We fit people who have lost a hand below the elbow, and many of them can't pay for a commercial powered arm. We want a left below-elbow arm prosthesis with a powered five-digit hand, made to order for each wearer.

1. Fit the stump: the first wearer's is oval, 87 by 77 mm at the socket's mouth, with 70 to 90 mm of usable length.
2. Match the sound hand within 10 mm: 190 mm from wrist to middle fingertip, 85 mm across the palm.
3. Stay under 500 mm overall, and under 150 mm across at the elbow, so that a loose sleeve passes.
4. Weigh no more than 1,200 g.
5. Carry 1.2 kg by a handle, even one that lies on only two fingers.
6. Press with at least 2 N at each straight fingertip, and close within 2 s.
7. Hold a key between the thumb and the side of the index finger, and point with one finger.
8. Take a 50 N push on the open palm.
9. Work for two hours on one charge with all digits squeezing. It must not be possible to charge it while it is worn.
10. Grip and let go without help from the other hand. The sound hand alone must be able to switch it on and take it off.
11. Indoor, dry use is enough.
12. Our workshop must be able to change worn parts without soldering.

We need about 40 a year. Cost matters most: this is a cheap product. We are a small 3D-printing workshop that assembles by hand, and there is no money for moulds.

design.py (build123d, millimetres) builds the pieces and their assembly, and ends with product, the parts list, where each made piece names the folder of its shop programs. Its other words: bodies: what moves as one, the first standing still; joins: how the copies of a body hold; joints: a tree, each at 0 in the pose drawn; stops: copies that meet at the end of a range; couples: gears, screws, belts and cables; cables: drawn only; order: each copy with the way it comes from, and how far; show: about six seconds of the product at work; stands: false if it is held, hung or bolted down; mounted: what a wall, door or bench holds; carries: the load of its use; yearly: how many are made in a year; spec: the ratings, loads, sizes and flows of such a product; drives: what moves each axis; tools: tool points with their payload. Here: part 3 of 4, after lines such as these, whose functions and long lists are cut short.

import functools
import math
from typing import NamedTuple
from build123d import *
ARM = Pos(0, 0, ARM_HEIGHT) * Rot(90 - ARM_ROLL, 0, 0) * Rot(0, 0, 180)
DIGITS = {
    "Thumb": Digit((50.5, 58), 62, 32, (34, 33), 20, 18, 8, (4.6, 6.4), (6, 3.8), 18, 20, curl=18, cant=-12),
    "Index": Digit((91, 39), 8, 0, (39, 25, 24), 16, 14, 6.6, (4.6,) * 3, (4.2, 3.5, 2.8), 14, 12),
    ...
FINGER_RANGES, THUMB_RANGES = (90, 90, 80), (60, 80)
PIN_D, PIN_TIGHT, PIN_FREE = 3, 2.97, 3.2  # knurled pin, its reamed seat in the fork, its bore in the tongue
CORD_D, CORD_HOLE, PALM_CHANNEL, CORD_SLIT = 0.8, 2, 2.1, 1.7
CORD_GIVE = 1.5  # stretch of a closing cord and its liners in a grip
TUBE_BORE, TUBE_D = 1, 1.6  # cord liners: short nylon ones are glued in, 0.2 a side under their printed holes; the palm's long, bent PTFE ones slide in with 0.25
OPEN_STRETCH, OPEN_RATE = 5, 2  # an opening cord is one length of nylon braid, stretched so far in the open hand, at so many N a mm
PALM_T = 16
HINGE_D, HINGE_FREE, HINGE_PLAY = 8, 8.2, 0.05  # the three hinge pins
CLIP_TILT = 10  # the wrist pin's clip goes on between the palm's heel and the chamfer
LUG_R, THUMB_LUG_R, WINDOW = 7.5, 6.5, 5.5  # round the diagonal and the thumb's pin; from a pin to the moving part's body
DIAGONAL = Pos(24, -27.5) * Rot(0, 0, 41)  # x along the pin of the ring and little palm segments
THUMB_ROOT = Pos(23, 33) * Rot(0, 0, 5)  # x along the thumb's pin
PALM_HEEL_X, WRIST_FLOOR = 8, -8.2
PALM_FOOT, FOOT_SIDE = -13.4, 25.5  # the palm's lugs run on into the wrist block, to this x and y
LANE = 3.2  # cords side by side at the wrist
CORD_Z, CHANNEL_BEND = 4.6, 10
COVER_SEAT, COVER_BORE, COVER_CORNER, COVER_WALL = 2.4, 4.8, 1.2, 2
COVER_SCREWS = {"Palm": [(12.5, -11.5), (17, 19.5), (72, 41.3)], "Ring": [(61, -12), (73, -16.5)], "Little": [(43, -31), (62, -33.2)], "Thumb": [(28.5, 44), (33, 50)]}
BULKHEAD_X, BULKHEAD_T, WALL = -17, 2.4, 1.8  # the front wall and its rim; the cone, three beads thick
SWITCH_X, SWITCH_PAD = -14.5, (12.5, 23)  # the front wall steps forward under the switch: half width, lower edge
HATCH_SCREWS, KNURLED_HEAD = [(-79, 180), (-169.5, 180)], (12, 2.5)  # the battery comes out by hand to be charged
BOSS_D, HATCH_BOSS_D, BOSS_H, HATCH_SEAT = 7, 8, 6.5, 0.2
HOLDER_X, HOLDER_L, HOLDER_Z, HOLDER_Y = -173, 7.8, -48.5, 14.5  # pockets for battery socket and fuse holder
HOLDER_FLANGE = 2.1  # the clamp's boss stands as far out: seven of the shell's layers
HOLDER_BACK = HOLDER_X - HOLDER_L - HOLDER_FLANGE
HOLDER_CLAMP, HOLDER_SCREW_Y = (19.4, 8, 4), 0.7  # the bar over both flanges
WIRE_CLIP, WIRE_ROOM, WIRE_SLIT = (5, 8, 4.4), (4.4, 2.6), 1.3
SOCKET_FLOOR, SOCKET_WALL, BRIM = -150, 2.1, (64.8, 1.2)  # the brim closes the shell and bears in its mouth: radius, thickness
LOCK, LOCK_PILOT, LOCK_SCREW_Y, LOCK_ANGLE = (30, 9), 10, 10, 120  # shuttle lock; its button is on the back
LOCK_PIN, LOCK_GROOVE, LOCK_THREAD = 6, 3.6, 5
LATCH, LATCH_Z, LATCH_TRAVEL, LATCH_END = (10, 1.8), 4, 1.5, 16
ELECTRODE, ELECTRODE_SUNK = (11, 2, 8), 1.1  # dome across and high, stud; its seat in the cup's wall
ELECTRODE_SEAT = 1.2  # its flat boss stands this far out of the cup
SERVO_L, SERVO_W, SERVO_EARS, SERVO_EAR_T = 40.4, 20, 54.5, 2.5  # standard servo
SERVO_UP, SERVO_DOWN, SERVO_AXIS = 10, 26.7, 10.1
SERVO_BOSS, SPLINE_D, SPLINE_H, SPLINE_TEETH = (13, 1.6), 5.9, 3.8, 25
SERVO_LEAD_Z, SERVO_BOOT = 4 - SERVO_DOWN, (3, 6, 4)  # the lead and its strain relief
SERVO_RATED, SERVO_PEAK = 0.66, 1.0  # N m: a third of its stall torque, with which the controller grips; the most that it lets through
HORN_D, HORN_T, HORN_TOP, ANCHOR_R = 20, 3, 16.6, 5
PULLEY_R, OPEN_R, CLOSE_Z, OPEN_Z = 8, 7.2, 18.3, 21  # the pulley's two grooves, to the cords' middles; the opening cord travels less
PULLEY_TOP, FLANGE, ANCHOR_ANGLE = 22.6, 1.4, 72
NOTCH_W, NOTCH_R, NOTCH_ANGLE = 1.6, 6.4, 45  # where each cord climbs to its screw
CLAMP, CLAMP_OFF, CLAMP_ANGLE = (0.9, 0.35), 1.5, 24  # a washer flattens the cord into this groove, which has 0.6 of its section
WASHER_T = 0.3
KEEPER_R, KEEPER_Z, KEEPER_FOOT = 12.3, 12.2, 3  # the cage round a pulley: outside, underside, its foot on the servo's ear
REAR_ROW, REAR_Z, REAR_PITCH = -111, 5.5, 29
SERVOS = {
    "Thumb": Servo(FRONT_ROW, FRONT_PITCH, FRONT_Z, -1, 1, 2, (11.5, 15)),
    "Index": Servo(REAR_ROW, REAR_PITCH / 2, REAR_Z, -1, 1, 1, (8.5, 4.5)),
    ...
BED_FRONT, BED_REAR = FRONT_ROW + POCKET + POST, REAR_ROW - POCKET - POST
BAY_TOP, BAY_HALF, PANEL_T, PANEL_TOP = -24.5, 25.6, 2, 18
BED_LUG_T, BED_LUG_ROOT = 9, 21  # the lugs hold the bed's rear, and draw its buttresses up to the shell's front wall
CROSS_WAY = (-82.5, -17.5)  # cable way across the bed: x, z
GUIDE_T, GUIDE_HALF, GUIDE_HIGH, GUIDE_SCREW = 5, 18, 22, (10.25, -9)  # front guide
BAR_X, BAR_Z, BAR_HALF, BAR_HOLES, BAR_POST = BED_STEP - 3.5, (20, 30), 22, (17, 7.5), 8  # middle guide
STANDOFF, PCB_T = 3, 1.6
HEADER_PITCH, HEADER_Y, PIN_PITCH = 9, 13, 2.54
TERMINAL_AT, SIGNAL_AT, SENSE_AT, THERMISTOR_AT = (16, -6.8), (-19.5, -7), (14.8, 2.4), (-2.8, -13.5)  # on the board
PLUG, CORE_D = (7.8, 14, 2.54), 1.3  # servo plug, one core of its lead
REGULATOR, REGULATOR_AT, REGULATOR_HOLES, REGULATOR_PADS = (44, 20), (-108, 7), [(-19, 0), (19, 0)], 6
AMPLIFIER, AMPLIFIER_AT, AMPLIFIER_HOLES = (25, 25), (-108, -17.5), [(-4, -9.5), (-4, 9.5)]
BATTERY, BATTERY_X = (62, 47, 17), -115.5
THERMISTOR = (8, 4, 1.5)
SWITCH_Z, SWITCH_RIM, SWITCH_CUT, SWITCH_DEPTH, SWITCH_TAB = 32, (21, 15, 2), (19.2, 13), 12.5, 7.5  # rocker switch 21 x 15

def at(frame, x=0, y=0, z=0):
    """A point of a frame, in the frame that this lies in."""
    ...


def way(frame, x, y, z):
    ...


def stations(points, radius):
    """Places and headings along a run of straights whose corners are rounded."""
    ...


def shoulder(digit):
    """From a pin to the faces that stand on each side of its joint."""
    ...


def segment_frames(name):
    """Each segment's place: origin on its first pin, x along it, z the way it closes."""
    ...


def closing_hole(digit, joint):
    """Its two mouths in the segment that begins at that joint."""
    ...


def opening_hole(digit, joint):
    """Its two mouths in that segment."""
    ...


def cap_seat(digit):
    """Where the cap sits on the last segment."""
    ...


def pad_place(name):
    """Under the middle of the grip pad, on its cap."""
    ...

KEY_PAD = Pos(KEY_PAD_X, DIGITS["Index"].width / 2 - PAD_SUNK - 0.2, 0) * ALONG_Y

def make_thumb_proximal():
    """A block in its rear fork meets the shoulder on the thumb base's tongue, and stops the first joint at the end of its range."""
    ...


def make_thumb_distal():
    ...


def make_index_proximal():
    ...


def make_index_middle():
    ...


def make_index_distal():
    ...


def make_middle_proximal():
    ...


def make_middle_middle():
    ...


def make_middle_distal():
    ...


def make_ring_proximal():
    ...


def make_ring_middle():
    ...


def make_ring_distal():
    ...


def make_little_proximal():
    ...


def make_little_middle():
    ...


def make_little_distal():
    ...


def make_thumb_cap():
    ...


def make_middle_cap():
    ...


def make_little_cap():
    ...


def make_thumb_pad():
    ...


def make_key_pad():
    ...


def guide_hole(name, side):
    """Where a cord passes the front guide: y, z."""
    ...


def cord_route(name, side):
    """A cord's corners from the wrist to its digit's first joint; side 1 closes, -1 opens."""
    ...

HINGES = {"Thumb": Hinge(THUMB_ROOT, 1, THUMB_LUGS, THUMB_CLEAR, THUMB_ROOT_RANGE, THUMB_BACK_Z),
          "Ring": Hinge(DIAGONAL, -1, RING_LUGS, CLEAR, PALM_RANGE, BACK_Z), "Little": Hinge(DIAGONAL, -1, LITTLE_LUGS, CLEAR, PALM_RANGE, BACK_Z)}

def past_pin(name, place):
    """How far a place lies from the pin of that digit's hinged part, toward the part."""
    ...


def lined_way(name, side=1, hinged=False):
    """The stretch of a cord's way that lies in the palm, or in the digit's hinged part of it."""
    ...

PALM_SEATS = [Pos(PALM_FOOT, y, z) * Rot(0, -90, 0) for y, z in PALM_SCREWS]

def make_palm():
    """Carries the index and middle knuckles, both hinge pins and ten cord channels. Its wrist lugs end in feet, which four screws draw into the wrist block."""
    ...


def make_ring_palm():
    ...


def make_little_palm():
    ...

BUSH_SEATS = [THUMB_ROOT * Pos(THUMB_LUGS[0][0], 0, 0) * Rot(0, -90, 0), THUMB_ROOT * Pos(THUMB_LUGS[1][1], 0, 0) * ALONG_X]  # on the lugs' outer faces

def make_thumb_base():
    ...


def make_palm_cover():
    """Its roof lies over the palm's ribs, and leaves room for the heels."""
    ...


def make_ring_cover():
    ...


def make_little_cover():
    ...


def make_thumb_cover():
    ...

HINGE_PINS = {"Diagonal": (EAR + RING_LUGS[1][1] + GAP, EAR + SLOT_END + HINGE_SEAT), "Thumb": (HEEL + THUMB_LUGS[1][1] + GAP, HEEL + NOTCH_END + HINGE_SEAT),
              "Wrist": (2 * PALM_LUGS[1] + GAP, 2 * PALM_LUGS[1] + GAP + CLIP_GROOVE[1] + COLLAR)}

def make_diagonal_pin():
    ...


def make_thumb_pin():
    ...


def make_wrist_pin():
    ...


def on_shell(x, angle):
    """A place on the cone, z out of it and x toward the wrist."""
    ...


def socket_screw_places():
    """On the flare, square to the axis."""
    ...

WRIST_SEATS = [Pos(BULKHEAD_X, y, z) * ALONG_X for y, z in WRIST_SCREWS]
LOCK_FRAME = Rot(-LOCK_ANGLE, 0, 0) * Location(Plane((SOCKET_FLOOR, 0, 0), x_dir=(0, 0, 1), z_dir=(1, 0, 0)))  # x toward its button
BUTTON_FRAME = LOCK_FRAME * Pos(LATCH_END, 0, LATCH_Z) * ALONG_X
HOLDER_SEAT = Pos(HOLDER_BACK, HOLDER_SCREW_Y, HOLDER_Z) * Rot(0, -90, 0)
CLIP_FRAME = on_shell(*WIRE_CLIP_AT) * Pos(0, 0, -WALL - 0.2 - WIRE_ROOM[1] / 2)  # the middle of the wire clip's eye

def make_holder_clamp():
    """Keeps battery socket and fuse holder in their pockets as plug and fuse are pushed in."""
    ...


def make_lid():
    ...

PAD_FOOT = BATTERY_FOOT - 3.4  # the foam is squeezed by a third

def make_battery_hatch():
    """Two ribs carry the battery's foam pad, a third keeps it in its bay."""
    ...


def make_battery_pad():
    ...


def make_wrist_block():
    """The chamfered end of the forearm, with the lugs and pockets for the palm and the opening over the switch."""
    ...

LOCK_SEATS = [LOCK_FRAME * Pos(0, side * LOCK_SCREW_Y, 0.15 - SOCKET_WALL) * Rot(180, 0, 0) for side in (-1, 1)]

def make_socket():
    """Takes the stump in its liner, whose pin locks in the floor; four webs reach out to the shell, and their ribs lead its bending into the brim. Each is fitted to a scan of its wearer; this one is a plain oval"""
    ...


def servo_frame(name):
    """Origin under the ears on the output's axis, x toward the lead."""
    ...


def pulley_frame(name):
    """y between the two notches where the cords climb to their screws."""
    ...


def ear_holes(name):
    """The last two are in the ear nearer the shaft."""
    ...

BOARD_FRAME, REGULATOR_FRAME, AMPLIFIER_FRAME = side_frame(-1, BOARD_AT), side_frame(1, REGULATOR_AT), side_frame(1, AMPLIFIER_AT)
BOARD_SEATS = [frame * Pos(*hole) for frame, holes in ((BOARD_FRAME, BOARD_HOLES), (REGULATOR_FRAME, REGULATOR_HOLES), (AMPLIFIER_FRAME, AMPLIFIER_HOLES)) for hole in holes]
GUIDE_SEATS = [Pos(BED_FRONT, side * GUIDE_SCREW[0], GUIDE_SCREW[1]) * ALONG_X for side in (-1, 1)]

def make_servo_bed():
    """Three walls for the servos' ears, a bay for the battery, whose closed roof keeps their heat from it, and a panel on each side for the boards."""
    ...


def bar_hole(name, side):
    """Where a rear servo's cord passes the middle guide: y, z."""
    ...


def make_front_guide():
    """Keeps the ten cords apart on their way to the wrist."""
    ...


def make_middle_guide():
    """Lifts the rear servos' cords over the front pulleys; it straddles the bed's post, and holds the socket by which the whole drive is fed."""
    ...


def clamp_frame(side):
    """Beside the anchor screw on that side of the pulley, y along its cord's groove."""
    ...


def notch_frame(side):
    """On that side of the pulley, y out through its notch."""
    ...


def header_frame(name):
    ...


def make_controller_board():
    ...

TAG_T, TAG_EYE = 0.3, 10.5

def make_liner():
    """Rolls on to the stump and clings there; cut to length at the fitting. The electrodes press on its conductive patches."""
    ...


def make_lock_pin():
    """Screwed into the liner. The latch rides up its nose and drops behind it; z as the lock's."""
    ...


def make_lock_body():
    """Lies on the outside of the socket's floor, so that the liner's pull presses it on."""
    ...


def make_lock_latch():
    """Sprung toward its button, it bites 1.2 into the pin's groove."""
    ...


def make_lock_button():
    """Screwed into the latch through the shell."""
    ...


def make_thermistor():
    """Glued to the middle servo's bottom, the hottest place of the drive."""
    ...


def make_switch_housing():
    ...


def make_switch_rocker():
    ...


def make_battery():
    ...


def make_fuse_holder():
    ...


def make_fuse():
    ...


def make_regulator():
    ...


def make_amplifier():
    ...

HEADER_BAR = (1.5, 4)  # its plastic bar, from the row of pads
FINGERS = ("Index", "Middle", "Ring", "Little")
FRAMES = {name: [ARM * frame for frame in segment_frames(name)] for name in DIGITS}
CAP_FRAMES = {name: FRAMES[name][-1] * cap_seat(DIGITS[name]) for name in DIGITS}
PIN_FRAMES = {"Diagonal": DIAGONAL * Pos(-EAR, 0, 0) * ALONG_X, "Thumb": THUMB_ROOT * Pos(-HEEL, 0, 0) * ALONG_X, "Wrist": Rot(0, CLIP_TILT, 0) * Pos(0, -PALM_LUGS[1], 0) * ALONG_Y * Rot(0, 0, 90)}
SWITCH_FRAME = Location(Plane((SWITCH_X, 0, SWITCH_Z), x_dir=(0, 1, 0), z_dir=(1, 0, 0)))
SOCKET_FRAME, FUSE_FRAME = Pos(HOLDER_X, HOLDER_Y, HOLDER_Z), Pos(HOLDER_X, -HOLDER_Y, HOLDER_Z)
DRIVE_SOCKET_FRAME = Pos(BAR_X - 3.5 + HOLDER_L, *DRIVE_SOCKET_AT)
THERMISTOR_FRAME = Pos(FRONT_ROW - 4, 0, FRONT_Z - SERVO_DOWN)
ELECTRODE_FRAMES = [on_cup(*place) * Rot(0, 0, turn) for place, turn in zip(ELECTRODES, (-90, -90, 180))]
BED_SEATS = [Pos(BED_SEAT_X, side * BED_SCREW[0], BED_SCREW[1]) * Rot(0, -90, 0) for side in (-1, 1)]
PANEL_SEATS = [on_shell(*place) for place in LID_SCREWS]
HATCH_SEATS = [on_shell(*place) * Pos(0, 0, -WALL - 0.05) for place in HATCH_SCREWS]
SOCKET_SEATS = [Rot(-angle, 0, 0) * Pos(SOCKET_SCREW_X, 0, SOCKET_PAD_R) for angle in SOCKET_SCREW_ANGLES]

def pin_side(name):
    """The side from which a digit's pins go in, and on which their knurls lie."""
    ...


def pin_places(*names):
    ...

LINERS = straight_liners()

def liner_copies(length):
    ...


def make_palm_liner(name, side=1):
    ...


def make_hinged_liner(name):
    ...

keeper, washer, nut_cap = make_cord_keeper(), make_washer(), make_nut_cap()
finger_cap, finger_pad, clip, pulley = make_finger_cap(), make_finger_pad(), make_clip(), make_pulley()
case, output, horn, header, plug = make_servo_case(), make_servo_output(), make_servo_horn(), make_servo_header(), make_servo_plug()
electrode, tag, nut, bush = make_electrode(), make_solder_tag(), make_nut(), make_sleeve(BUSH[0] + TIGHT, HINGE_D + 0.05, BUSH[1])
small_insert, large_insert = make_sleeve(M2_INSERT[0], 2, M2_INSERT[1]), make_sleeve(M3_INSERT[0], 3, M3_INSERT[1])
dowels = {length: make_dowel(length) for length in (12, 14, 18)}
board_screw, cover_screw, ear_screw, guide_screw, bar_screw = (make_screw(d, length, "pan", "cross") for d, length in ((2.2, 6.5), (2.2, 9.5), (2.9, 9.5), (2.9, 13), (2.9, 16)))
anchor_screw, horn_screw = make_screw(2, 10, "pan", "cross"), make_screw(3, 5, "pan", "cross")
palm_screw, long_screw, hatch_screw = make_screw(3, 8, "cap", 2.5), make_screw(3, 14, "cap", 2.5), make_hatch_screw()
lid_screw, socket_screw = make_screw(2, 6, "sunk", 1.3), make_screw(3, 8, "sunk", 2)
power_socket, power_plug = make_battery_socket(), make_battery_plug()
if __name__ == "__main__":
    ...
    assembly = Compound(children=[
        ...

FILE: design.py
        ARM * make_lid(),  # Lid-1
        ARM * make_battery_hatch(),  # Battery hatch-1
        ARM * make_wrist_block(),  # Wrist block-1
        ARM * make_socket(),  # Socket-1
        ARM * make_liner(),  # Liner-1
        ARM * LOCK_FRAME * make_lock_pin(),  # Lock pin-1
        ARM * LOCK_FRAME * make_lock_body(),  # Lock body-1
        ARM * LOCK_FRAME * make_lock_latch(),  # Lock latch-1
        ARM * BUTTON_FRAME * make_lock_button(),  # Lock button-1
        *[ARM * seat * socket_screw for seat in LOCK_SEATS],  # Lock screw
        ARM * make_palm(),  # Palm-1
        ARM * make_ring_palm(),  # Ring palm-1
        ARM * make_little_palm(),  # Little palm-1
        ARM * make_thumb_base(),  # Thumb base-1
        ARM * make_palm_cover(),  # Palm cover-1
        ARM * make_ring_cover(),  # Ring cover-1
        ARM * make_little_cover(),  # Little cover-1
        ARM * make_thumb_cover(),  # Thumb cover-1
        *[ARM * Pos(x, y, -PALM_T / 2 - COVER_SEAT) * Rot(180, 0, 0) * cover_screw for places in COVER_SCREWS.values() for x, y in places],  # Cover screw
        ARM * PIN_FRAMES["Diagonal"] * make_diagonal_pin(),  # Diagonal pin-1
        ARM * PIN_FRAMES["Thumb"] * make_thumb_pin(),  # Thumb pin-1
        ARM * PIN_FRAMES["Wrist"] * make_wrist_pin(),  # Wrist pin-1
        *[ARM * frame * Pos(0, 0, HINGE_PINS[name][0] + 0.05) * clip for name, frame in PIN_FRAMES.items()],  # Clip
        *[ARM * seat * bush for seat in BUSH_SEATS],  # Thumb bush
        FRAMES["Thumb"][0] * make_thumb_proximal(),  # Thumb proximal-1
        FRAMES["Thumb"][1] * make_thumb_distal(),  # Thumb distal-1
        FRAMES["Index"][0] * make_index_proximal(),  # Index proximal-1
        FRAMES["Index"][1] * make_index_middle(),  # Index middle-1
        FRAMES["Index"][2] * make_index_distal(),  # Index distal-1
        FRAMES["Middle"][0] * make_middle_proximal(),  # Middle proximal-1
        FRAMES["Middle"][1] * make_middle_middle(),  # Middle middle-1
        FRAMES["Middle"][2] * make_middle_distal(),  # Middle distal-1
        FRAMES["Ring"][0] * make_ring_proximal(),  # Ring proximal-1
        FRAMES["Ring"][1] * make_ring_middle(),  # Ring middle-1
        FRAMES["Ring"][2] * make_ring_distal(),  # Ring distal-1
        FRAMES["Little"][0] * make_little_proximal(),  # Little proximal-1
        FRAMES["Little"][1] * make_little_middle(),  # Little middle-1
        FRAMES["Little"][2] * make_little_distal(),  # Little distal-1
        CAP_FRAMES["Thumb"] * make_thumb_cap(),  # Thumb cap-1
        *[CAP_FRAMES[name] * finger_cap for name in ("Index", "Ring")],  # Finger cap
        CAP_FRAMES["Middle"] * make_middle_cap(),  # Middle cap-1
        CAP_FRAMES["Little"] * make_little_cap(),  # Little cap-1
        CAP_FRAMES["Thumb"] * pad_place("Thumb") * make_thumb_pad(),  # Thumb pad-1
        *[CAP_FRAMES[name] * pad_place(name) * finger_pad for name in FINGERS],  # Finger pad
        FRAMES["Index"][1] * KEY_PAD * make_key_pad(),  # Key pad-1
        ARM * make_palm_liner("Thumb"),  # Thumb liner-1
        ARM * make_palm_liner("Index"),  # Index liner-1
        ARM * make_palm_liner("Middle"),  # Middle liner-1
        ARM * make_palm_liner("Ring"),  # Ring liner-1
        ARM * make_palm_liner("Little"),  # Little liner-1
        ARM * make_palm_liner("Thumb", -1),  # Thumb opening liner-1
        ARM * make_palm_liner("Index", -1),  # Index opening liner-1
        ARM * make_palm_liner("Middle", -1),  # Middle opening liner-1
        ARM * make_palm_liner("Ring", -1),  # Ring opening liner-1
        ARM * make_palm_liner("Little", -1),  # Little opening liner-1
        ARM * make_hinged_liner("Thumb"),  # Thumb base liner-1
        ARM * make_hinged_liner("Ring"),  # Ring palm liner-1
        ARM * make_hinged_liner("Little"),  # Little palm liner-1
        *liner_copies(5),  # Cord liner 5
        *liner_copies(6),  # Cord liner 6
        *liner_copies(10),  # Cord liner 10
        *liner_copies(15),  # Cord liner 15
        *liner_copies(17),  # Cord liner 17
        *liner_copies(21),  # Cord liner 21
        *liner_copies(24),  # Cord liner 24
        *liner_copies(28),  # Cord liner 28
        *[place * dowels[18] for place in pin_places("Thumb")],  # Thumb dowel
        *[place * dowels[14] for place in pin_places("Index", "Middle", "Ring")],  # Finger dowel
        *[place * dowels[12] for place in pin_places("Little")],  # Little dowel
        ARM * make_servo_bed(),  # Servo bed-1
        ARM * make_front_guide(),  # Front guide-1
        ARM * make_middle_guide(),  # Middle guide-1
        *[ARM * seat * Pos(0, 0, GUIDE_T) * guide_screw for seat in GUIDE_SEATS],  # Guide screw
        ARM * Pos(BAR_X, 0, BAR_Z[1]) * bar_screw,  # Bar screw-1
        *[ARM * servo_frame(name) * case for name in SERVOS],  # Servo case
        *[ARM * pulley_frame(name) * output for name in SERVOS],  # Servo output
        *[ARM * pulley_frame(name) * horn for name in SERVOS],  # Servo horn
        *[ARM * pulley_frame(name) * Pos(0, 0, HORN_TOP) * horn_screw for name in SERVOS],  # Horn screw
        *[ARM * pulley_frame(name) * pulley for name in SERVOS],  # Pulley
        *[ARM * pulley_frame(name) * Pos(x, 0, PULLEY_TOP) * washer for name in SERVOS for x in (-ANCHOR_R, ANCHOR_R)],  # Anchor washer
        *[ARM * pulley_frame(name) * Pos(x, 0, PULLEY_TOP + WASHER_T) * anchor_screw for name in SERVOS for x in (-ANCHOR_R, ANCHOR_R)],  # Anchor screw
        *[ARM * servo_frame(name) * keeper for name in SERVOS],  # Cord keeper
        *[ARM * Pos(x, y, z + SERVO_EAR_T) * ear_screw for name in SERVOS for x, y, z in ear_holes(name)[:2]],  # Servo screw
        *[ARM * Pos(x, y, z + SERVO_EAR_T + KEEPER_FOOT) * guide_screw for name in SERVOS for x, y, z in ear_holes(name)[2:]],  # Keeper screw
        ARM * BOARD_FRAME * make_controller_board(),  # Controller board-1
        *[ARM * header_frame(name) * header for name in SERVOS],  # Servo header
        *[ARM * header_frame(name) * plug for name in SERVOS],  # Servo plug
        ARM * REGULATOR_FRAME * make_regulator(),  # Regulator-1
        ARM * AMPLIFIER_FRAME * make_amplifier(),  # Signal module-1
        *[ARM * seat * Pos(0, 0, PCB_T) * board_screw for seat in BOARD_SEATS],  # Board screw
        ARM * SWITCH_FRAME * make_switch_housing(),  # Switch housing-1
        ARM * SWITCH_FRAME * make_switch_rocker(),  # Switch rocker-1
        ARM * Pos(BATTERY_X, 0, BAY_TOP - BATTERY[2] / 2) * make_battery(),  # Battery-1
        ARM * Pos(BATTERY_X, 0, PAD_FOOT) * make_battery_pad(),  # Battery pad-1
        ARM * SOCKET_FRAME * power_socket,  # Battery socket-1
        ARM * SOCKET_FRAME * power_plug,  # Battery plug-1
        ARM * FUSE_FRAME * make_fuse_holder(),  # Fuse holder-1
        ARM * FUSE_FRAME * make_fuse(),  # Fuse-1
        ARM * DRIVE_SOCKET_FRAME * power_socket,  # Drive socket-1
        ARM * DRIVE_SOCKET_FRAME * power_plug,  # Drive plug-1
        ARM * THERMISTOR_FRAME * make_thermistor(),  # Servo thermistor-1
        ARM * HOLDER_SEAT * make_holder_clamp(),  # Holder clamp-1
        ARM * HOLDER_SEAT * Pos(0, 0, HOLDER_CLAMP[2]) * guide_screw,  # Clamp screw-1
        *[ARM * frame * Pos(0, 0, ELECTRODE_SUNK - SOCKET_WALL) * electrode for frame in ELECTRODE_FRAMES],  # Electrode
        *[ARM * frame * Pos(0, 0, ELECTRODE_SEAT) * tag for frame in ELECTRODE_FRAMES],  # Solder tag
        *[ARM * frame * Pos(0, 0, ELECTRODE_SEAT + TAG_T) * nut for frame in ELECTRODE_FRAMES],  # Electrode nut
        *[ARM * frame * Pos(0, 0, ELECTRODE_SEAT + TAG_T) * nut_cap for frame in ELECTRODE_FRAMES],  # Nut cap
        *[ARM * seat * large_insert for seat in WRIST_SEATS + BED_SEATS + SOCKET_SEATS + PALM_SEATS + HATCH_SEATS],  # Large insert
        *[ARM * seat * Pos(0, 0, -WALL - 0.05) * small_insert for seat in PANEL_SEATS],  # Small insert

        *[ARM * seat * Pos(0, 0, WRIST_FLOOR - BULKHEAD_X) * long_screw for seat in WRIST_SEATS],  # Wrist screw
        *[ARM * seat * Pos(0, 0, PALM_FOOT - BULKHEAD_X) * palm_screw for seat in PALM_SEATS],  # Palm screw
        *[ARM * seat * Pos(0, 0, BED_LUG_T) * long_screw for seat in BED_SEATS],  # Bed screw
        *[ARM * place * Pos(0, 0, -0.15) * socket_screw for place in socket_screw_places()],  # Socket screw
        *[ARM * seat * Pos(0, 0, -0.15) * lid_screw for seat in PANEL_SEATS],  # Lid screw
        *[ARM * on_shell(*place) * Pos(0, 0, -HATCH_SEAT) * hatch_screw for place in HATCH_SCREWS],  # Hatch screw
    ])


# ================================================================ mechanism
def point(frame, x=0, y=0, z=0):
    return [round(v, 3) for v in at(ARM * frame, x, y, z)]


def heading(frame, x, y, z):
    return [round(v, 4) for v in way(ARM * frame, x, y, z).normalized()]


def copies(name, *numbers):
    return [f"{name}-{n}" for n in numbers]


def span(name, first, last):
    return copies(name, *range(first, last + 1))


HERE = Location()
NUMBER = {name: k + 1 for k, name in enumerate(SERVOS)}
SEGMENTS = {name: [f"{name} {part}" for part in (("proximal", "distal") if name == "Thumb" else ("proximal", "middle", "distal"))] for name in DIGITS}
DOWELS = {"Thumb": span("Thumb dowel", 1, 2), "Index": span("Finger dowel", 1, 3), "Middle": span("Finger dowel", 4, 6), "Ring": span("Finger dowel", 7, 9), "Little": span("Little dowel", 1, 3)}
TIPS = {"Thumb": ("Thumb cap-1", "Thumb pad-1"), "Index": ("Finger cap-1", "Finger pad-1"), "Middle": ("Middle cap-1", "Finger pad-2"), "Ring": ("Finger cap-2", "Finger pad-3"), "Little": ("Little cap-1", "Finger pad-4")}
# The hinged parts of the palm: piece, what it carries.
ROOTS = {
    "Thumb": ("Thumb base", ["Thumb cover-1", "Thumb base liner-1", *span("Cover screw", 8, 9), *span("Thumb bush", 1, 2)]),
    "Ring": ("Ring palm", ["Ring cover-1", "Ring palm liner-1", *span("Cover screw", 4, 5)]),
    "Little": ("Little palm", ["Little cover-1", "Little palm liner-1", *span("Cover screw", 6, 7)]),
}


def carrier(name):
    return ROOTS[name][0].lower() if name in ROOTS else "frame"


def liners_in(piece):
    """Copy and place of the straight liners in that piece."""
    return [(f"Cord liner {length}-{k + 1}", place) for length, found in LINERS.items() for k, (host, place) in enumerate(found) if host == piece]


def take_up(reach, arm, angle):
    """What a closing cord shortens by, as it cuts across a joint bent this far."""
    half = math.radians(angle) / 2
    return 2 * (reach * (1 - math.cos(half)) + arm * math.sin(half))


def servo_range(name):
    """The turn that shuts a digit: 190 to 230 of the servo's 270 degrees. With the rest, 5 mm of cord or more, the controller follows a cord that has crept."""
    digit = DIGITS[name]
    cord = sum(take_up(shoulder(digit), arm, angle) for arm, angle in zip(digit.arms, THUMB_RANGES if name == "Thumb" else FINGER_RANGES)) - take_up(shoulder(digit), digit.arms[-1], digit.curl)
    if name in ROOTS:
        cord += take_up((HINGES[name].clear + WINDOW) / 2, CORD_Z, HINGES[name].travel)
    return 10 * math.ceil(math.degrees((cord + CORD_GIVE) / PULLEY_R) / 10)


def mechanism():
    """Each servo turns a pulley, whose two cords work all joints of one digit."""
    bodies, joints, couples, drives, joins = {"frame": ["Shell-1"]}, [], [], [], []
    for name, digit in DIGITS.items():
        n, servo, pulley_body = NUMBER[name], f"{name.lower()} servo", f"{name.lower()} pulley"
        bodies[pulley_body] = [f"Servo output-{n}", f"Servo horn-{n}", f"Horn screw-{n}", f"Pulley-{n}", *span("Anchor screw", 2 * n - 1, 2 * n), *span("Anchor washer", 2 * n - 1, 2 * n)]
        joints.append({"name": servo, "type": "hinge", "on": "frame", "moves": pulley_body, "at": point(servo_frame(name)), "axis": heading(HERE, 0, 0, SERVOS[name].hand), "range": [0, servo_range(name)]})
        drives.append({"joint": servo, "by": [f"Servo case-{n}", f"Servo output-{n}"], "rated": SERVO_RATED, "peak": SERVO_PEAK, "speed": 330, "brake": False})
        pulled = []
        if name in ROOTS:
            (piece, carried), hinge = ROOTS[name], HINGES[name]
            bodies[piece.lower()] = [f"{piece}-1", *carried]
            pulled.append(("thumb root" if name == "Thumb" else piece.lower() + " hinge", "frame", piece, point(hinge.frame, 25), heading(hinge.frame, hinge.side, 0, 0), [0, hinge.travel]))
        ranges, titles = (THUMB_RANGES, ("first joint", "end joint")) if name == "Thumb" else (FINGER_RANGES, ("knuckle", "middle joint", "end joint"))
        for k, (segment, frame) in enumerate(zip(SEGMENTS[name], segment_frames(name))):
            last = segment.endswith("distal")
            fork = SEGMENTS[name][max(k - 1, 0)]
            bodies[segment.lower()] = [f"{segment}-1", *(TIPS[name] if last else ()), *(copy for copy, _ in liners_in(segment))]
            bodies[fork.lower()].append(DOWELS[name][k])
            joins.append([DOWELS[name][k], f"{fork}-1", "press"])
            drawn = digit.curl * last
            pulled.append((f"{name.lower()} {titles[k]}", SEGMENTS[name][k - 1].lower() if k else carrier(name), segment, point(frame), heading(frame, 0, -1, 0), [-drawn, ranges[k] - drawn]))
        joins += [[TIPS[name][0], f"{name} distal-1", "glue"], [TIPS[name][1], TIPS[name][0], "glue"]]  # the cap with hot-melt, which lets go for a new cord
        # The cord fixes the sum of a digit's angles, so that it wraps round what it meets: one joint leads, and the next goes on when that meets its stop or the object.
        # A finger bends its knuckle, then cups the palm if that is hinged, then bends its middle and end joint. The thumb bends its first joint, then swings in on its root, then bends its end joint.
        for title, on, piece, place, axis, travel in pulled:
            joints.append({"name": title, "type": "hinge", "on": on, "moves": piece.lower(), "at": place, "axis": axis, "range": travel})
            couples.append({"follows": title, "drive": servo, "ratio": travel[1] / servo_range(name), "cable": True})
    bodies["index middle"].append("Key pad-1")
    joins.append(["Key pad-1", "Index middle-1", "glue"])
    bodies["latch"], bodies["liner"] = ["Lock latch-1", "Lock button-1"], ["Liner-1", "Lock pin-1"]
    joints.append({"name": "release", "type": "slide", "on": "frame", "moves": "latch", "at": point(BUTTON_FRAME), "axis": heading(BUTTON_FRAME, 0, 0, -1), "range": [0, LATCH_TRAVEL],
                   "holds_by": ["Lock body-1", "Lock latch-1"]})
    joints.append({"name": "take off", "type": "slide", "on": "frame", "moves": "liner", "at": point(LOCK_FRAME), "axis": heading(LOCK_FRAME, 0, 0, -1), "range": [0, 100],
                   "after": {"release": LATCH_TRAVEL}, "comes_out": True, "holds_by": ["Lock latch-1", "Lock pin-1"]})
    bodies["rocker"] = ["Switch rocker-1"]
    joints.append({"name": "switch", "type": "hinge", "on": "frame", "moves": "rocker", "at": point(SWITCH_FRAME, 0, 0, 1), "axis": heading(SWITCH_FRAME, 0, 1, 0), "range": [0, 20],
                   "holds_by": ["Switch housing-1", "Switch rocker-1"]})
    return bodies, joints, couples, drives, joins


BODIES, JOINTS, COUPLES, DRIVES, DIGIT_JOINS = mechanism()
STOPS = [*({"joint": joint, "at": angle, "between": [f"{ROOTS[name][0]}-1", "Palm-1"]}
           for name, joint in (("Thumb", "thumb root"), ("Ring", "ring palm hinge"), ("Little", "little palm hinge")) for angle in (0, HINGES[name].travel)),
         {"joint": "thumb first joint", "at": THUMB_RANGES[0], "between": ["Thumb proximal-1", "Thumb base-1"]}]


# ================================================================ cords and wires
def laid(body, frame, run):
    return [[body, point(frame, *place), heading(frame, *along)] for place, along in run]


def cord(name, side):
    """From its anchor screw round the pulley, through the guides, over or under the wrist pin, through palm and digit to its loop."""
    servo, digit, pulley_body = SERVOS[name], DIGITS[name], f"{name.lower()} pulley"
    radius, z = (PULLEY_R, CLOSE_Z) if side > 0 else (OPEN_R, OPEN_Z)
    sense, centre = -side * servo.hand, servo_frame(name).position  # the way it runs round the pulley, from its anchor
    guides = [(BED_FRONT - 1.5, *guide_hole(name, side)), (BED_FRONT + GUIDE_T + 1.2, *guide_hole(name, side))]
    if servo.row == REAR_ROW:
        guides = [(BAR_X - 4.5, *bar_hole(name, side)), (BAR_X + 4.5, *bar_hole(name, side)), (BED_FRONT - 12, guides[0][1], GUIDE_HIGH + 0.6), *guides]
    toward = Vector(guides[0][0] - centre.X, guides[0][1] - centre.Y)
    leave = math.degrees(math.atan2(toward.Y, toward.X) - sense * math.acos(radius / toward.length))
    start = servo.hand * ANCHOR_ANGLE - sense * (NOTCH_ANGLE - 20)
    wrap = sense * (leave - start) % 360

    def round_pulley(angle):
        return centre + Vector(radius, 0, z).rotate(Axis.Z, angle), Vector(0, sense, 0).rotate(Axis.Z, angle)

    lift = CORD_D / 2 - CLAMP[1]
    climb = [at(clamp_frame(sense), 0, 2.2, lift), *(at(notch_frame(sense), *place) for place in ((0, NOTCH_R + 1, PULLEY_TOP + lift), (0, radius + 0.2, z), (-sense * 2.8, radius - 0.3, z)))]
    steps = max(int(wrap // 40), 1)
    wound = laid(pulley_body, pulley_frame(name), stations(climb, 2.6)[:-1]) + laid(pulley_body, HERE, [round_pulley(start + sense * wrap * k / (steps + 1)) for k in range(1, steps + 1)])
    y, under = servo.lane * LANE, HINGE_D / 2 + CORD_D / 2 + 0.2
    aside = guide_hole(name, side)[0] - y
    wrist = [] if side > 0 else [(-6.4, y + aside / 4, -0.5), (-3, y + aside / 6, -under)]
    route = cord_route(name, side)
    through = laid("frame", HERE, stations([round_pulley(leave)[0], *guides, *wrist, route[0]], 3)[:-1])
    for place, along in stations(route, CHANNEL_BEND)[:-1]:
        beyond = name in ROOTS and past_pin(name, place) > 0
        if name in ROOTS and abs(past_pin(name, place)) < HINGES[name].clear:
            continue
        through += laid(carrier(name) if beyond else "frame", HERE, [(place, along)])
    for joint, (segment, frame) in enumerate(zip(SEGMENTS[name], segment_frames(name))):
        mouths = [tuple(mouth) for mouth in (closing_hole if side > 0 else opening_hole)(digit, joint)]
        over_core = [(0, 0, digit.arms[joint] + CORD_D / 2 if side > 0 else -digit.backs[joint])] if segment.endswith("distal") else []
        through += laid(segment.lower(), frame, [(place, Vector(mouths[1]) - Vector(mouths[0])) for place in over_core + mouths])
    # The closing cord is stiff. The opening cord has no joint: the servo pulls it with 10 N in the open hand, of which over 5 reach a digit that needs 3 at most.
    # Its own stretch takes up what it travels less than its groove pays out, 3 to 4 mm in a shut digit, and it pulls harder if a digit lags.
    return {"d": CORD_D, "finish": "dark grey braided polyethylene" if side > 0 else "black braided nylon", "through": wound + through}


def wire(diameter, finish, corners):
    return {"d": diameter, "finish": finish, "through": laid("frame", HERE, stations(corners, 3.2 * diameter))}


def flat_lead(corners):
    """Pulse, plus and minus side by side; the ribbon twists between its bends, and parts at the plug."""
    corners, widths = [Vector(corner) for corner in corners][::-1], [Vector(1, 0, 0)]
    for a, b, c in zip(corners, corners[1:], corners[2:]):
        width = (b - a).cross(c - b).normalized()
        widths.append(width if width.dot(widths[-1]) > 0 else -width)
    steps = [width * (PIN_PITCH if k < 2 else CORE_D) for k, width in enumerate([*widths, widths[-1]])]
    return [wire(CORE_D, f"{colour} pvc", [corner + step * k for corner, step in zip(corners, steps)]) for k, colour in ((-1, "orange"), (0, "red"), (1, "brown"))]


def servo_lead(name):
    """From the servo's foot along the side of the bed, and over into its plug."""
    out, top = at(servo_frame(name), SERVO_AXIS + SERVO_BOOT[0], 0, SERVO_LEAD_Z), at(header_frame(name), 0, HEADER_BAR[1] + PLUG[1], PLUG[2] / 2)
    beside_board = top.Y - 8.6
    run = {
        "Thumb": [(-81.3, out.Y, out.Z), (-81.3, 31, out.Z), (CROSS_WAY[0], 39, -23), (CROSS_WAY[0], 35, -16.8), (CROSS_WAY[0], -35, -16.8), (-76, -39, -12), (-80, beside_board, 1), (top.X, beside_board, 4)],
        "Index": [(-145, out.Y, out.Z), (-145, 5, -19.5), (-145, beside_board, -19.5), (-132, beside_board, -3), (top.X, beside_board, 2)],
        "Middle": [(-23.5, out.Y, out.Z), (-24.5, -22, out.Z), (-25, -34, -21), (-33, -38, -12), (-72, -40, -8), (-80, beside_board, -2), (top.X, beside_board, 1)],
        "Ring": [(-145, out.Y, out.Z), (-145, -24, -14.5), (-145, beside_board - 4, -14.5), (-133, beside_board - 3, -5), (top.X, beside_board + 1.5, 2)],
        "Little": [(-81.3, out.Y, out.Z), (-81.3, -35, out.Z), (-72, -38, -16), (-76, -38, 1), (-82, beside_board, 5), (top.X, beside_board, 8)],
    }[name]
    return flat_lead([out, *run, (top.X, beside_board, top.Z + 4.4), (top.X, top.Y, top.Z + 4.4), top])


def wiring():
    red, black, power = "red silicone", "black silicone", 1.8
    pack, plug, back = BATTERY_X - BATTERY[0] / 2, HOLDER_X + 10, HOLDER_BACK
    tab, stand_off = SWITCH_X - SWITCH_DEPTH - SWITCH_TAB, PCB_T + 6.2
    pads = {key: [at(REGULATOR_FRAME, x * REGULATOR_HOLES[1][0], y * REGULATOR_PADS, z) for z in (stand_off, PCB_T)] for key, x, y in (("in+", 1, 1), ("in-", 1, -1), ("out+", -1, 1), ("out-", -1, -1))}
    clamps = [at(BOARD_FRAME, TERMINAL_AT[0] + 4, TERMINAL_AT[1] + y, PCB_T + 4) for y in (2.5, -2.5)]
    signal, thermistor, sense = at(BOARD_FRAME, *SIGNAL_AT, PCB_T + 6), at(BOARD_FRAME, *THERMISTOR_AT, PCB_T + 6), at(BOARD_FRAME, *SENSE_AT, PCB_T)
    module, probe = at(AMPLIFIER_FRAME, AMPLIFIER[0] / 2, 5, PCB_T + 2.4), at(THERMISTOR_FRAME, -2, 0, -THERMISTOR[2])

    def clipped(y):
        """Through the wire clip, toward the wrist."""
        return [at(CLIP_FRAME, x, y) for x in (-WIRE_CLIP[0] - 3, WIRE_CLIP[0] + 3)]

    def into_drive(y):
        return [at(DRIVE_SOCKET_FRAME, x, y) for x in (18, 10)]

    def out_of_drive(y, z=0):
        return [at(DRIVE_SOCKET_FRAME, -HOLDER_L - HOLDER_FLANGE - x, y, z) for x in (0, 9 - y)]

    cables = [
        wire(power, red, [(pack, -12, -37.5), (pack - 7, -12, -37.5), (pack - 7, HOLDER_Y - 2.5, HOLDER_Z), (plug, HOLDER_Y - 2.5, HOLDER_Z)]),
        wire(power, black, [(pack, -15, -35), (pack - 6, -15, -35), (pack - 8, HOLDER_Y + 2.5, HOLDER_Z + 4), (plug + 3, HOLDER_Y + 2.5, HOLDER_Z), (plug, HOLDER_Y + 2.5, HOLDER_Z)]),
        # These four stay in the shell, and end in the drive's plug.
        wire(power, red, [(back, HOLDER_Y - 2.5, HOLDER_Z), (back - 10, HOLDER_Y - 2.5, HOLDER_Z), (back - 10, 4 - HOLDER_Y, HOLDER_Z), (back, 4 - HOLDER_Y, HOLDER_Z)]),
        wire(power, red, [(back, -4 - HOLDER_Y, HOLDER_Z), (back - 6.5, -4 - HOLDER_Y, HOLDER_Z), (back - 6.5, -31, -42), (-145, -35, -34), (-88, -32, -32), (-68, -42.5, -14), *clipped(1),
                          (tab - 9, -18, 29), (tab - 8, 0, SWITCH_Z), (tab, 0, SWITCH_Z)]),
        wire(power, red, [(tab, 7, SWITCH_Z), (tab - 8, 7, SWITCH_Z), (tab - 19, -2, 37), *into_drive(-2.5)]),
        wire(power, black, [(back, HOLDER_Y + 2.5, HOLDER_Z), (back - 14, HOLDER_Y + 2.5, HOLDER_Z), (back - 14, -19, -50), (back - 10, -31, -44.5), (-145, -37, -34), (-88, -34, -31.5), (-70, -44, -14), *clipped(-0.9),
                            (tab - 10, -21, 31), (tab - 14, 0, 40), (tab - 20, 14, 37), *into_drive(2.5)]),
        # All others go with the bed.
        wire(power, red, [*out_of_drive(-2.5), (-104, 30, 32), (pads["in+"][0].X, pads["in+"][0].Y, 26), *pads["in+"]]),
        wire(power, black, [*out_of_drive(2.5), (-100, 32, 30), (-116, 41, 22), (-122, 41.3, 3), *pads["in-"]]),
        wire(power, "yellow silicone", [*out_of_drive(-2.5, 2), (-101, -22, 35), (-83, -36, 24), (-85, -46, 6), (sense.X, sense.Y - 14, sense.Z), sense]),
        wire(power, red, [*pads["out+"][::-1], (-76, 40, 9), (CROSS_WAY[0], 40, -14.4), (CROSS_WAY[0], clamps[0].Y, -14.4), clamps[0]]),
        wire(power, black, [*pads["out-"][::-1], (-89, 43, -12), (CROSS_WAY[0], 40, -19.4), (CROSS_WAY[0], clamps[1].Y, -19.4), clamps[1]]),
        wire(1.6, "blue pvc", [probe, (probe.X, 0, -37.5), (-70, -16, -37), (-80, -29, -31.5), (-98, -41, -26), (thermistor.X, thermistor.Y - 6, thermistor.Z), thermistor]),
        wire(2, "grey pvc", [module, (-141.2, module.Y, module.Z), (-141.2, 22, -22.6), (-141.2, -28, -22.6), (-138, signal.Y - 7, -26), (signal.X + 1, signal.Y - 7, -27), (signal.X, signal.Y - 7, signal.Z), signal]),
    ]
    # Each electrode lead doubles back beside the socket: with that loop, it is plugged in and out while the socket lies clear of the shell.
    for k, frame in enumerate(ELECTRODE_FRAMES):
        eye, off = at(frame, TAG_EYE + 1.5, 0, ELECTRODE_SEAT + TAG_T / 2), at(frame, TAG_EYE + 6, 0, ELECTRODE_SEAT + 1)
        end = at(AMPLIFIER_FRAME, AMPLIFIER[0] / 2, -1.5 - 2.5 * k, PCB_T + 2.4)
        loop = [[(-182, 48, -28), (-208, 48, -20), (-208, 48, 20), (-156, 46, 24), (-156, 46, 70)], [(-209, 51, -24), (-209, 51, 26), (-154, 49, 28), (-154, 49, 72)],
                [(-210, 48, 88), (-210, 52, 72), (-158, 50, 72), (-158, 53, 80), (-212, 56, 80), (-212, 56, 100), (-158, 50, 100)]][k]
        cables.append(wire(1.2, "white pvc", [eye, off, *(at(Rot(-angle, 0, 0), x, 0, r) for x, r, angle in loop), (-141 + k, end.Y + 8 + k, -6 - k), (-133 + k, end.Y + 1, end.Z), (end.X - 6, end.Y, end.Z), end]))
    return cables


# ================================================================ order of assembly
def put(names, frame=HERE, side=(0, 0, 1), travel=30):
    return {"put": [names] if isinstance(names, str) else names, "from": heading(frame, *side), "travel": travel}


def each(names, frames, side=(0, 0, 1), travel=20):
    return [put(name, frame, side, travel) for name, frame in zip(names, frames)]


def liner_steps(piece):
    return [put(copy, place, travel=35) for copy, place in liners_in(piece)]


def threaded(*names):
    return [{"put": [f"{name} liner-1"], "in_place": "threaded"} for name in names]


def digit_steps(name):
    """Segment by segment from the knuckle out, each pinned from the free side."""
    steps = []
    for segment, frame, dowel in zip(SEGMENTS[name], segment_frames(name), DOWELS[name]):
        steps += [put(f"{segment}-1", frame, (1, 0, 0), 25), *liner_steps(segment), put(dowel, frame, (0, pin_side(name), 0), DIGITS[name].width + 1)]
    return steps


def tip_steps():
    """After the cords are knotted."""
    return [put(piece, segment_frames(name)[-1] * cap_seat(DIGITS[name]), side, 12) for name in DIGITS for piece, side in zip(TIPS[name], ((1, 0, 0), (0, 0, 1)))]


def cover_steps(cover, first, last):
    return [put(f"{cover}-1", side=(0, 0, -1)), put(span("Cover screw", first, last), side=(0, 0, -1))]


def pulley_group(name):
    n = NUMBER[name]
    return [put(f"Servo horn-{n}", travel=15), put(f"Horn screw-{n}", travel=15), put(f"Pulley-{n}", travel=15), put(span("Anchor washer", 2 * n - 1, 2 * n), travel=15), put(span("Anchor screw", 2 * n - 1, 2 * n), travel=15),
            put(f"Cord keeper-{n}", travel=30), put(span("Keeper screw", 2 * n - 1, 2 * n), travel=45)]


def servo_steps(name):
    n = NUMBER[name]
    return [put([f"Servo case-{n}", f"Servo output-{n}"], travel=60), put(span("Servo screw", 2 * n - 1, 2 * n), travel=45)]


# Cords are changed and tensioned through the lid, battery and fuse through the hatch. With the cords freed, four screws from outside take off the hand, and four in its block free the palm and the thumb's pin.
# With button and socket out, the cords off and the drive's plug pulled, two screws free the bed, which slides out at the elbow with all servos and boards. Nothing is unsoldered.
REARWARD = (-1, 0, 0)
ORDER = [
    {"group": "ring finger", "steps": [{"put": ["Ring palm-1"]}, *threaded("Ring palm"), *digit_steps("Ring"), *cover_steps("Ring cover", 4, 5)]},
    {"group": "little finger", "steps": [{"put": ["Little palm-1"]}, *threaded("Little palm"), *digit_steps("Little"), *cover_steps("Little cover", 6, 7)]},
    {"group": "thumb", "steps": [{"put": ["Thumb base-1"]}, *threaded("Thumb base"), put("Thumb bush-1", THUMB_ROOT, REARWARD, 12), put("Thumb bush-2", THUMB_ROOT, (1, 0, 0), 12), *digit_steps("Thumb"), *cover_steps("Thumb cover", 8, 9)]},
    {"group": "hand", "steps": [
        {"put": ["Palm-1"]}, put(span("Large insert", 11, 14), side=REARWARD, travel=12), *threaded(*DIGITS, *(f"{name} opening" for name in DIGITS)),
        *digit_steps("Middle"), *digit_steps("Index"), put("Key pad-1", segment_frames("Index")[1] * KEY_PAD, travel=10),
        put("@ring finger", side=(0, 0, -1), travel=40), put("@little finger", side=(0, 0, -1), travel=40), put("Diagonal pin-1", DIAGONAL, REARWARD, 80), put("Clip-1", travel=20),
        put("@thumb", THUMB_ROOT, (0, 1, 0), 40), put("Thumb pin-1", THUMB_ROOT, REARWARD, 65), put("Clip-2", travel=20), *cover_steps("Palm cover", 1, 3),
        put("Wrist block-1", side=REARWARD, travel=30), put("Wrist pin-1", side=(0, -1, 0), travel=75), put("Clip-3", Rot(0, CLIP_TILT, 0), travel=45), put(span("Palm screw", 1, 4), side=REARWARD, travel=15)]},
    {"group": "controller", "steps": [{"put": ["Controller board-1"]}, put(span("Servo header", 1, 5), BOARD_FRAME, travel=10)]},
    {"group": "drive", "steps": [
        {"put": ["Servo bed-1"]}, *[step for name in SERVOS for step in servo_steps(name)], *[step for name in SERVOS for step in pulley_group(name)],
        put("Middle guide-1", travel=15), *liner_steps("Middle guide"), put("Bar screw-1"), put("Drive socket-1", side=REARWARD, travel=12), put("Servo thermistor-1", side=(0, 0, -1), travel=10),
        put("Front guide-1", side=(1, 0, 0), travel=15), *liner_steps("Front guide"), put(span("Guide screw", 1, 2), side=(1, 0, 0)),
        put("@controller", BOARD_FRAME), put(span("Board screw", 1, 4), BOARD_FRAME), put(span("Servo plug", 1, 5), travel=15),
        put("Regulator-1", REGULATOR_FRAME), put(span("Board screw", 5, 6), REGULATOR_FRAME), put("Signal module-1", AMPLIFIER_FRAME), put(span("Board screw", 7, 8), AMPLIFIER_FRAME)]},
    {"group": "socket", "steps": [
        {"put": ["Socket-1"]}, *each(span("Large insert", 7, 10), SOCKET_SEATS, travel=12), put(["Lock body-1", "Lock latch-1"], LOCK_FRAME, travel=10), put(span("Lock screw", 1, 2), side=REARWARD, travel=110),
        *each(span("Electrode", 1, 3), ELECTRODE_FRAMES, (0, 0, -1), 15), *each(span("Solder tag", 1, 3), ELECTRODE_FRAMES, travel=10),
        *each(span("Electrode nut", 1, 3), ELECTRODE_FRAMES, travel=10), *each(span("Nut cap", 1, 3), ELECTRODE_FRAMES, travel=10)]},
    {"group": "liner", "steps": [{"put": ["Liner-1"]}, put("Lock pin-1", LOCK_FRAME, travel=10)]},
    {"group": "hatch", "steps": [{"put": ["Battery hatch-1"]}, put("Battery pad-1", travel=15)]},
    {"put": ["Shell-1"]}, *each(span("Small insert", 1, 4), PANEL_SEATS, travel=12), *each(span("Large insert", 15, 16), HATCH_SEATS, travel=12),
    put(span("Large insert", 1, 4), side=(1, 0, 0), travel=15), put(span("Large insert", 5, 6), side=REARWARD, travel=100),
    put(["Switch housing-1", "Switch rocker-1"], side=(1, 0, 0)), put("@hand", side=(1, 0, 0)), put(span("Wrist screw", 1, 4), side=(1, 0, 0), travel=20),
    put("@drive", side=REARWARD, travel=210), put(span("Bed screw", 1, 2), side=REARWARD, travel=100), *tip_steps(),
    put(["Battery socket-1", "Fuse holder-1"], side=REARWARD, travel=55), put("Holder clamp-1", side=REARWARD, travel=45), put("Clamp screw-1", side=REARWARD, travel=50),
    {"put": ["Drive plug-1"], "path": [[7 * v for v in heading(HERE, 1, 0, 0)], [25 * v for v in heading(HERE, 0, 0, 1)]]},
    put("@socket", side=REARWARD, travel=85), *each(span("Socket screw", 1, 4), SOCKET_SEATS), put("Lock button-1", BUTTON_FRAME, travel=55),
    {"put": ["Fuse-1", "Battery plug-1"], "path": [[9 * v for v in heading(HERE, 1, 0, 0)], [25 * v for v in heading(HERE, 0, 0, -1)]]},
    put("Battery-1", side=(0, 0, -1), travel=45), put("@hatch", side=(0, 0, -1)), *each(span("Hatch screw", 1, 2), HATCH_SEATS),
    put("Lid-1", Rot(7, 0, 0), travel=40), *each(span("Lid screw", 1, 4), PANEL_SEATS),
    {**put("@liner", side=REARWARD, travel=115), "aside": {copy: [LATCH_TRAVEL * v for v in heading(BUTTON_FRAME, 0, 0, -1)] for copy in BODIES["latch"]}},
]


def printed(name, finish="#858c92 plastic"):
    return {name: {"folder": name.lower().replace(" ", "_"), "material": "ABS", "finish": finish}}


def made(name, material, finish):
    return {name: {"folder": name.lower().replace(" ", "_"), "material": material, "finish": finish}}


def knurled_pin(length):
    return {"bought": f"knurled hinge pin {PIN_D} x {length}, straight knurl at one end", "material": "stainless steel 303", "finish": "stainless steel", "grams": round(0.055 * length, 2)}


def liner_tube(material, length):
    density = {"PTFE": 2.2, "PA12": 1}[material]
    return {"bought": f"{material} tube {TUBE_D} x {TUBE_BORE}, cut to {length:.0f}", "material": material, "finish": "black plastic", "flexible": True,
            "grams": round(density * math.pi * (TUBE_D ** 2 - TUBE_BORE ** 2) * length / 4000, 3)}


def tapped(diameter, pitch, start, end, male=False):
    return {"male": male, "d": diameter, "pitch": pitch, "from": start, "to": end}


SERVO_NAME, SWITCH_NAME = "hobby servo standard 60 g, digital, 270 deg, 2 N m", "rectangular rocker switch 21 x 15, cut-out 19.2 x 13, 1-pole, 10 A"
SPLINE_TOP = SERVO_UP + SERVO_BOSS[1] + SPLINE_H
LOCK_NAME = "shuttle lock for upper-limb liners, 30 x 9, with sprung latch, 300 N"
TIP_FORCE, HOLDS, CORDS_PULL, PAYLOAD = 2, 50, 450, 1.2  # newtons at each fingertip, on the palm, and of all ten cords on the bed in a full grip; kg
CORD_EFFICIENCY = 2 / 3  # what the liners' bends leave of a servo's pull
OPEN_PULL = OPEN_RATE * (OPEN_STRETCH - CORD_GIVE * OPEN_R / PULLEY_R)  # what is left in an opening cord as its straight finger presses
TIP_MOMENT = TIP_FORCE * sum(DIGITS["Middle"].lengths) + OPEN_PULL / CORD_EFFICIENCY * DIGITS["Middle"].backs[0]
TIP_TORQUE = TIP_MOMENT / DIGITS["Middle"].arms[0] / CORD_EFFICIENCY * PULLEY_R - OPEN_PULL * OPEN_R
GRIP, KEY, KEY_THUMB, OPEN = 0.75, 0.84, 0.475, 0  # parts of the servos' ranges: round a handle; index and thumb as they pinch a key; at rest


def pose(part, *names):
    return {f"{name.lower()} servo": round(part * servo_range(name)) for name in names}


product = {
    "name": "Below-elbow prosthesis with five cord-driven digits",
    "yearly": 40,  # each is made to order
    "pieces": {
        **printed("Shell", "#858c92 paint"), **printed("Lid", "#858c92 paint"), **printed("Battery hatch", "#858c92 paint"), **printed("Wrist block", "#64696e paint"),
        **{k: v for name in ("Socket", "Palm", "Ring palm", "Little palm", "Thumb base", "Palm cover", "Ring cover", "Little cover", "Thumb cover") for k, v in printed(name).items()},
        **{k: v for name in DIGITS for segment in SEGMENTS[name][:-1] for k, v in printed(segment).items()},
        **{k: v for name in (*(f"{name} distal" for name in DIGITS), "Thumb cap", "Finger cap", "Middle cap", "Little cap") for k, v in printed(name, "#515457 plastic").items()},
        **{k: v for name in ("Servo bed", "Front guide", "Middle guide", "Pulley", "Cord keeper", "Holder clamp") for k, v in printed(name, "white plastic").items()},
        **{k: v for name in PIN_FRAMES for k, v in made(f"{name} pin", "aluminium", "black anodised aluminium").items()},
        **made("Thumb pad", "rubber NR", "#515457 rubber"), **made("Finger pad", "rubber NR", "#515457 rubber"), **made("Key pad", "rubber NR", "#515457 rubber"), **made("Battery pad", "foam", "black foam"),
        **made("Controller board", "FR4", "green"),
        "Liner": {"bought": "roll-on locking liner for the forearm, 2 mm, M6 end, with conductive patches for EMG", "material": "TPE", "finish": "dark grey rubber", "grams": 45,
                  "threads": [tapped(6, 1, [SOCKET_FLOOR - SOCKET_WALL, 0, 0], [SOCKET_FLOOR - SOCKET_WALL - LOCK_THREAD - 0.5, 0, 0])]},
        "Lock pin": {"bought": "locking pin M6 for a shuttle lock", "material": "stainless steel 303", "finish": "stainless steel", "grams": 3,
                     "threads": [tapped(6, 1, [0, 0, -SOCKET_WALL], [0, 0, -SOCKET_WALL - LOCK_THREAD], True)]},
        "Lock body": {"bought": LOCK_NAME, "material": "aluminium", "finish": "black anodised aluminium", "grams": 14,
                      "threads": [tapped(3, 0.5, [0, y, 0], [0, y, LOCK[1] - 1.5]) for y in (-LOCK_SCREW_Y, LOCK_SCREW_Y)]},
        "Lock latch": {"bought": LOCK_NAME, "material": "stainless steel 420", "finish": "stainless steel", "grams": 4, "threads": [tapped(3, 0.5, [LATCH_END, 0, LATCH_Z], [LATCH_END - LOCK_THREAD - 1, 0, LATCH_Z])]},
        "Lock button": {"bought": "release button M3 for a shuttle lock, cut to length", "material": "aluminium", "finish": "black anodised aluminium", "grams": 2.2,
                        "threads": [tapped(3, 0.5, [0, 0, 0], [0, 0, -LOCK_THREAD], True)]},
        **{f"Cord liner {length}": liner_tube("PA12", length) for length in LINERS}, **{f"{name} liner": liner_tube("PTFE", lined_way(name).length) for name in DIGITS},
        **{f"{name} opening liner": liner_tube("PTFE", lined_way(name, -1).length) for name in DIGITS},
        **{f"{ROOTS[name][0]} liner": liner_tube("PA12", lined_way(name, hinged=True).length) for name in ROOTS},
        "Servo case": {"bought": SERVO_NAME, "material": "pa6, glass-filled", "finish": "black plastic", "grams": 58.8},
        "Servo output": {"bought": SERVO_NAME, "material": "brass", "finish": "brass", "grams": 1.2, "threads": [tapped(3, 0.5, [0, 0, SPLINE_TOP], [0, 0, SPLINE_TOP - SPLINE_H - 1])]},
        "Servo horn": {"bought": "round servo horn 20, 25 teeth, tapped M2", "material": "aluminium", "finish": "black anodised aluminium", "grams": 2.4,
                       "threads": [tapped(2, 0.4, [x, 0, HORN_TOP], [x, 0, HORN_TOP - HORN_T]) for x in (-ANCHOR_R, ANCHOR_R)]},
        "Servo header": {"bought": "right-angle servo connector, 3 pins at 2.54, 3 A", "material": "pa66, brass", "finish": "black plastic", "grams": 0.3},
        "Servo plug": {"bought": "servo plug, 3 pins, 2.54 mm pitch, keyed, 3 A", "material": "pa66", "finish": "black plastic", "grams": 0.5},
        "Regulator": {"bought": "step-down regulator module, 6.6 to 8.4 V in, 6 V 12 A out", "material": "circuit board, aluminium", "finish": "blue", "grams": 16},
        "Signal module": {"bought": "EMG amplifier and filter module, 3 electrodes, capacitor-coupled inputs, 3.3 V 10 mA", "material": "circuit board", "finish": "red", "grams": 5},
        "Electrode": {"bought": "EMG dome electrode 11, M3 stud", "material": "stainless steel 316", "finish": "stainless steel", "grams": 1.8, "threads": [tapped(3, 0.5, [0, 0, 0], [0, 0, ELECTRODE[2]], True)]},
        "Solder tag": {"bought": "solder tag M3, straight, with heat-shrink sleeve", "material": "brass", "finish": "tin", "grams": 0.1},
        "Nut cap": {"bought": "insulating push-on cap for an M3 nut", "material": "ldpe", "finish": "black plastic", "grams": 0.2},
        "Hatch screw": {"bought": "knurled thumb screw M3 x 6, low, head 12 x 2.5", "material": "stainless steel 303", "finish": "stainless steel", "grams": 2.4,
                        "threads": [tapped(3, 0.5, [0, 0, 0], [0, 0, -6], True)]},
        "Servo thermistor": {"bought": "NTC surface thermistor 10k, with lead and 2-pin PH plug", "material": "epoxy", "finish": "black plastic", "grams": 0.3},
        "Switch housing": {"bought": SWITCH_NAME, "material": "pa66", "finish": "black plastic", "grams": 3},
        "Switch rocker": {"bought": SWITCH_NAME, "material": "pa66", "finish": "black plastic", "grams": 1},
        "Battery": {"bought": "lithium polymer battery pack 2S, 7.4 V 3000 mAh, 15 A, with its own protection and balancing board and thermistor cut-off", "material": "lithium polymer in shrink sleeve", "finish": "blue plastic", "grams": 108},
        **{f"{name} socket": {"bought": "XT30 panel connector, 15 A", "material": "pa66, brass", "finish": "yellow plastic", "grams": 1.2} for name in ("Battery", "Drive")},
        **{f"{name} plug": {"bought": "XT30 plug, 15 A", "material": "pa66, brass", "finish": "yellow plastic", "grams": 1.2} for name in ("Battery", "Drive")},
        "Fuse holder": {"bought": "holder for a mini blade fuse, 15 A", "material": "pa66, brass", "finish": "black plastic", "grams": 2},
        "Fuse": {"bought": "mini blade fuse 10 A 32 V", "material": "pa66, zinc", "finish": "red plastic", "grams": 0.6},
        "Thumb bush": {"bought": "plain sleeve bush 8 x 10 x 4, plastic", "material": "pom", "finish": "dark grey plastic", "grams": 0.2},
        "Thumb dowel": knurled_pin(DIGITS["Thumb"].pin), "Finger dowel": knurled_pin(DIGITS["Index"].pin), "Little dowel": knurled_pin(DIGITS["Little"].pin),
        "Clip": {"bought": "DIN6799 6", "finish": "stainless steel"}, "Cover screw": {"bought": "TAPPING 2.2x9.5"}, "Board screw": {"bought": "TAPPING 2.2x6.5"}, "Servo screw": {"bought": "TAPPING 2.9x9.5"},
        "Guide screw": {"bought": "TAPPING 2.9x13"}, "Keeper screw": {"bought": "TAPPING 2.9x13"}, "Clamp screw": {"bought": "TAPPING 2.9x13"}, "Bar screw": {"bought": "TAPPING 2.9x16"},
        "Horn screw": {"bought": "ISO7045 M3x5"}, "Anchor screw": {"bought": "ISO7045 M2x10"},
        "Anchor washer": {"bought": "ISO7089 M2"}, "Palm screw": {"bought": "ISO4762 M3x8"}, "Lock screw": {"bought": "ISO10642 M3x8", "finish": "stainless steel"},
        "Wrist screw": {"bought": "ISO4762 M3x14"}, "Bed screw": {"bought": "ISO4762 M3x14"}, "Electrode nut": {"bought": "ISO10511 M3"},
        "Socket screw": {"bought": "ISO10642 M3x8", "finish": "stainless steel"}, "Lid screw": {"bought": "ISO10642 M2x6", "finish": "blackened steel"},
        "Large insert": {"bought": "INSERT M3x5"}, "Small insert": {"bought": "INSERT M2x4"},
    },
    "bodies": BODIES,

    "joins": [
        *DIGIT_JOINS,
        *[[bush, "Thumb base-1", "press"] for bush in span("Thumb bush", 1, 2)],
        *[[f"Clip-{k + 1}", f"{name} pin-1", "snap"] for k, name in enumerate(PIN_FRAMES)],
        *[[insert, host, "press"] for host, inserts in (("Shell-1", span("Large insert", 1, 6) + span("Large insert", 15, 16) + span("Small insert", 1, 4)), ("Socket-1", span("Large insert", 7, 10)),
                                                         ("Palm-1", span("Large insert", 11, 14))) for insert in inserts],
        *[[f"Cord liner {length}-{k + 1}", f"{host}-1", "glue"] for length, found in LINERS.items() for k, (host, _) in enumerate(found)],
        *[[f"{piece} liner-1", f"{piece}-1", "glue"] for piece, *_ in ROOTS.values()],
        *[[f"Nut cap-{n}", f"Electrode nut-{n}", "press"] for n in (1, 2, 3)],
        *[[f"Servo header-{n}", "Controller board-1", "solder"] for n in NUMBER.values()],
        # Plugs and fuse are held by their contacts' springs and come out by hand
        *[[f"Servo plug-{n}", f"Servo header-{n}", "press"] for n in NUMBER.values()], *[[f"{name} plug-1", f"{name} socket-1", "press"] for name in ("Battery", "Drive")], ["Fuse-1", "Fuse holder-1", "press"],
        ["Switch housing-1", "Shell-1", "snap"], ["Battery pad-1", "Battery hatch-1", "glue"], ["Drive socket-1", "Middle guide-1", "glue"], ["Servo thermistor-1", f"Servo case-{NUMBER['Middle']}", "glue"],
    ],
    "joints": JOINTS,
    "stops": STOPS,
    "couples": COUPLES,
    "drives": DRIVES,
    # The payload on the open palm, and in the hooked fingers: half of it on each, as when a handle lies on only two.
    "tools": [{"on": "Palm-1", "at": point(HERE, 70, 10, 35), "payload_kg": PAYLOAD},
              *[{"on": f"{name} middle-1", "at": point(segment_frames(name)[1], DIGITS[name].lengths[1] / 2, 0, DIGITS[name].height / 2), "payload_kg": PAYLOAD / 2} for name in FINGERS]],
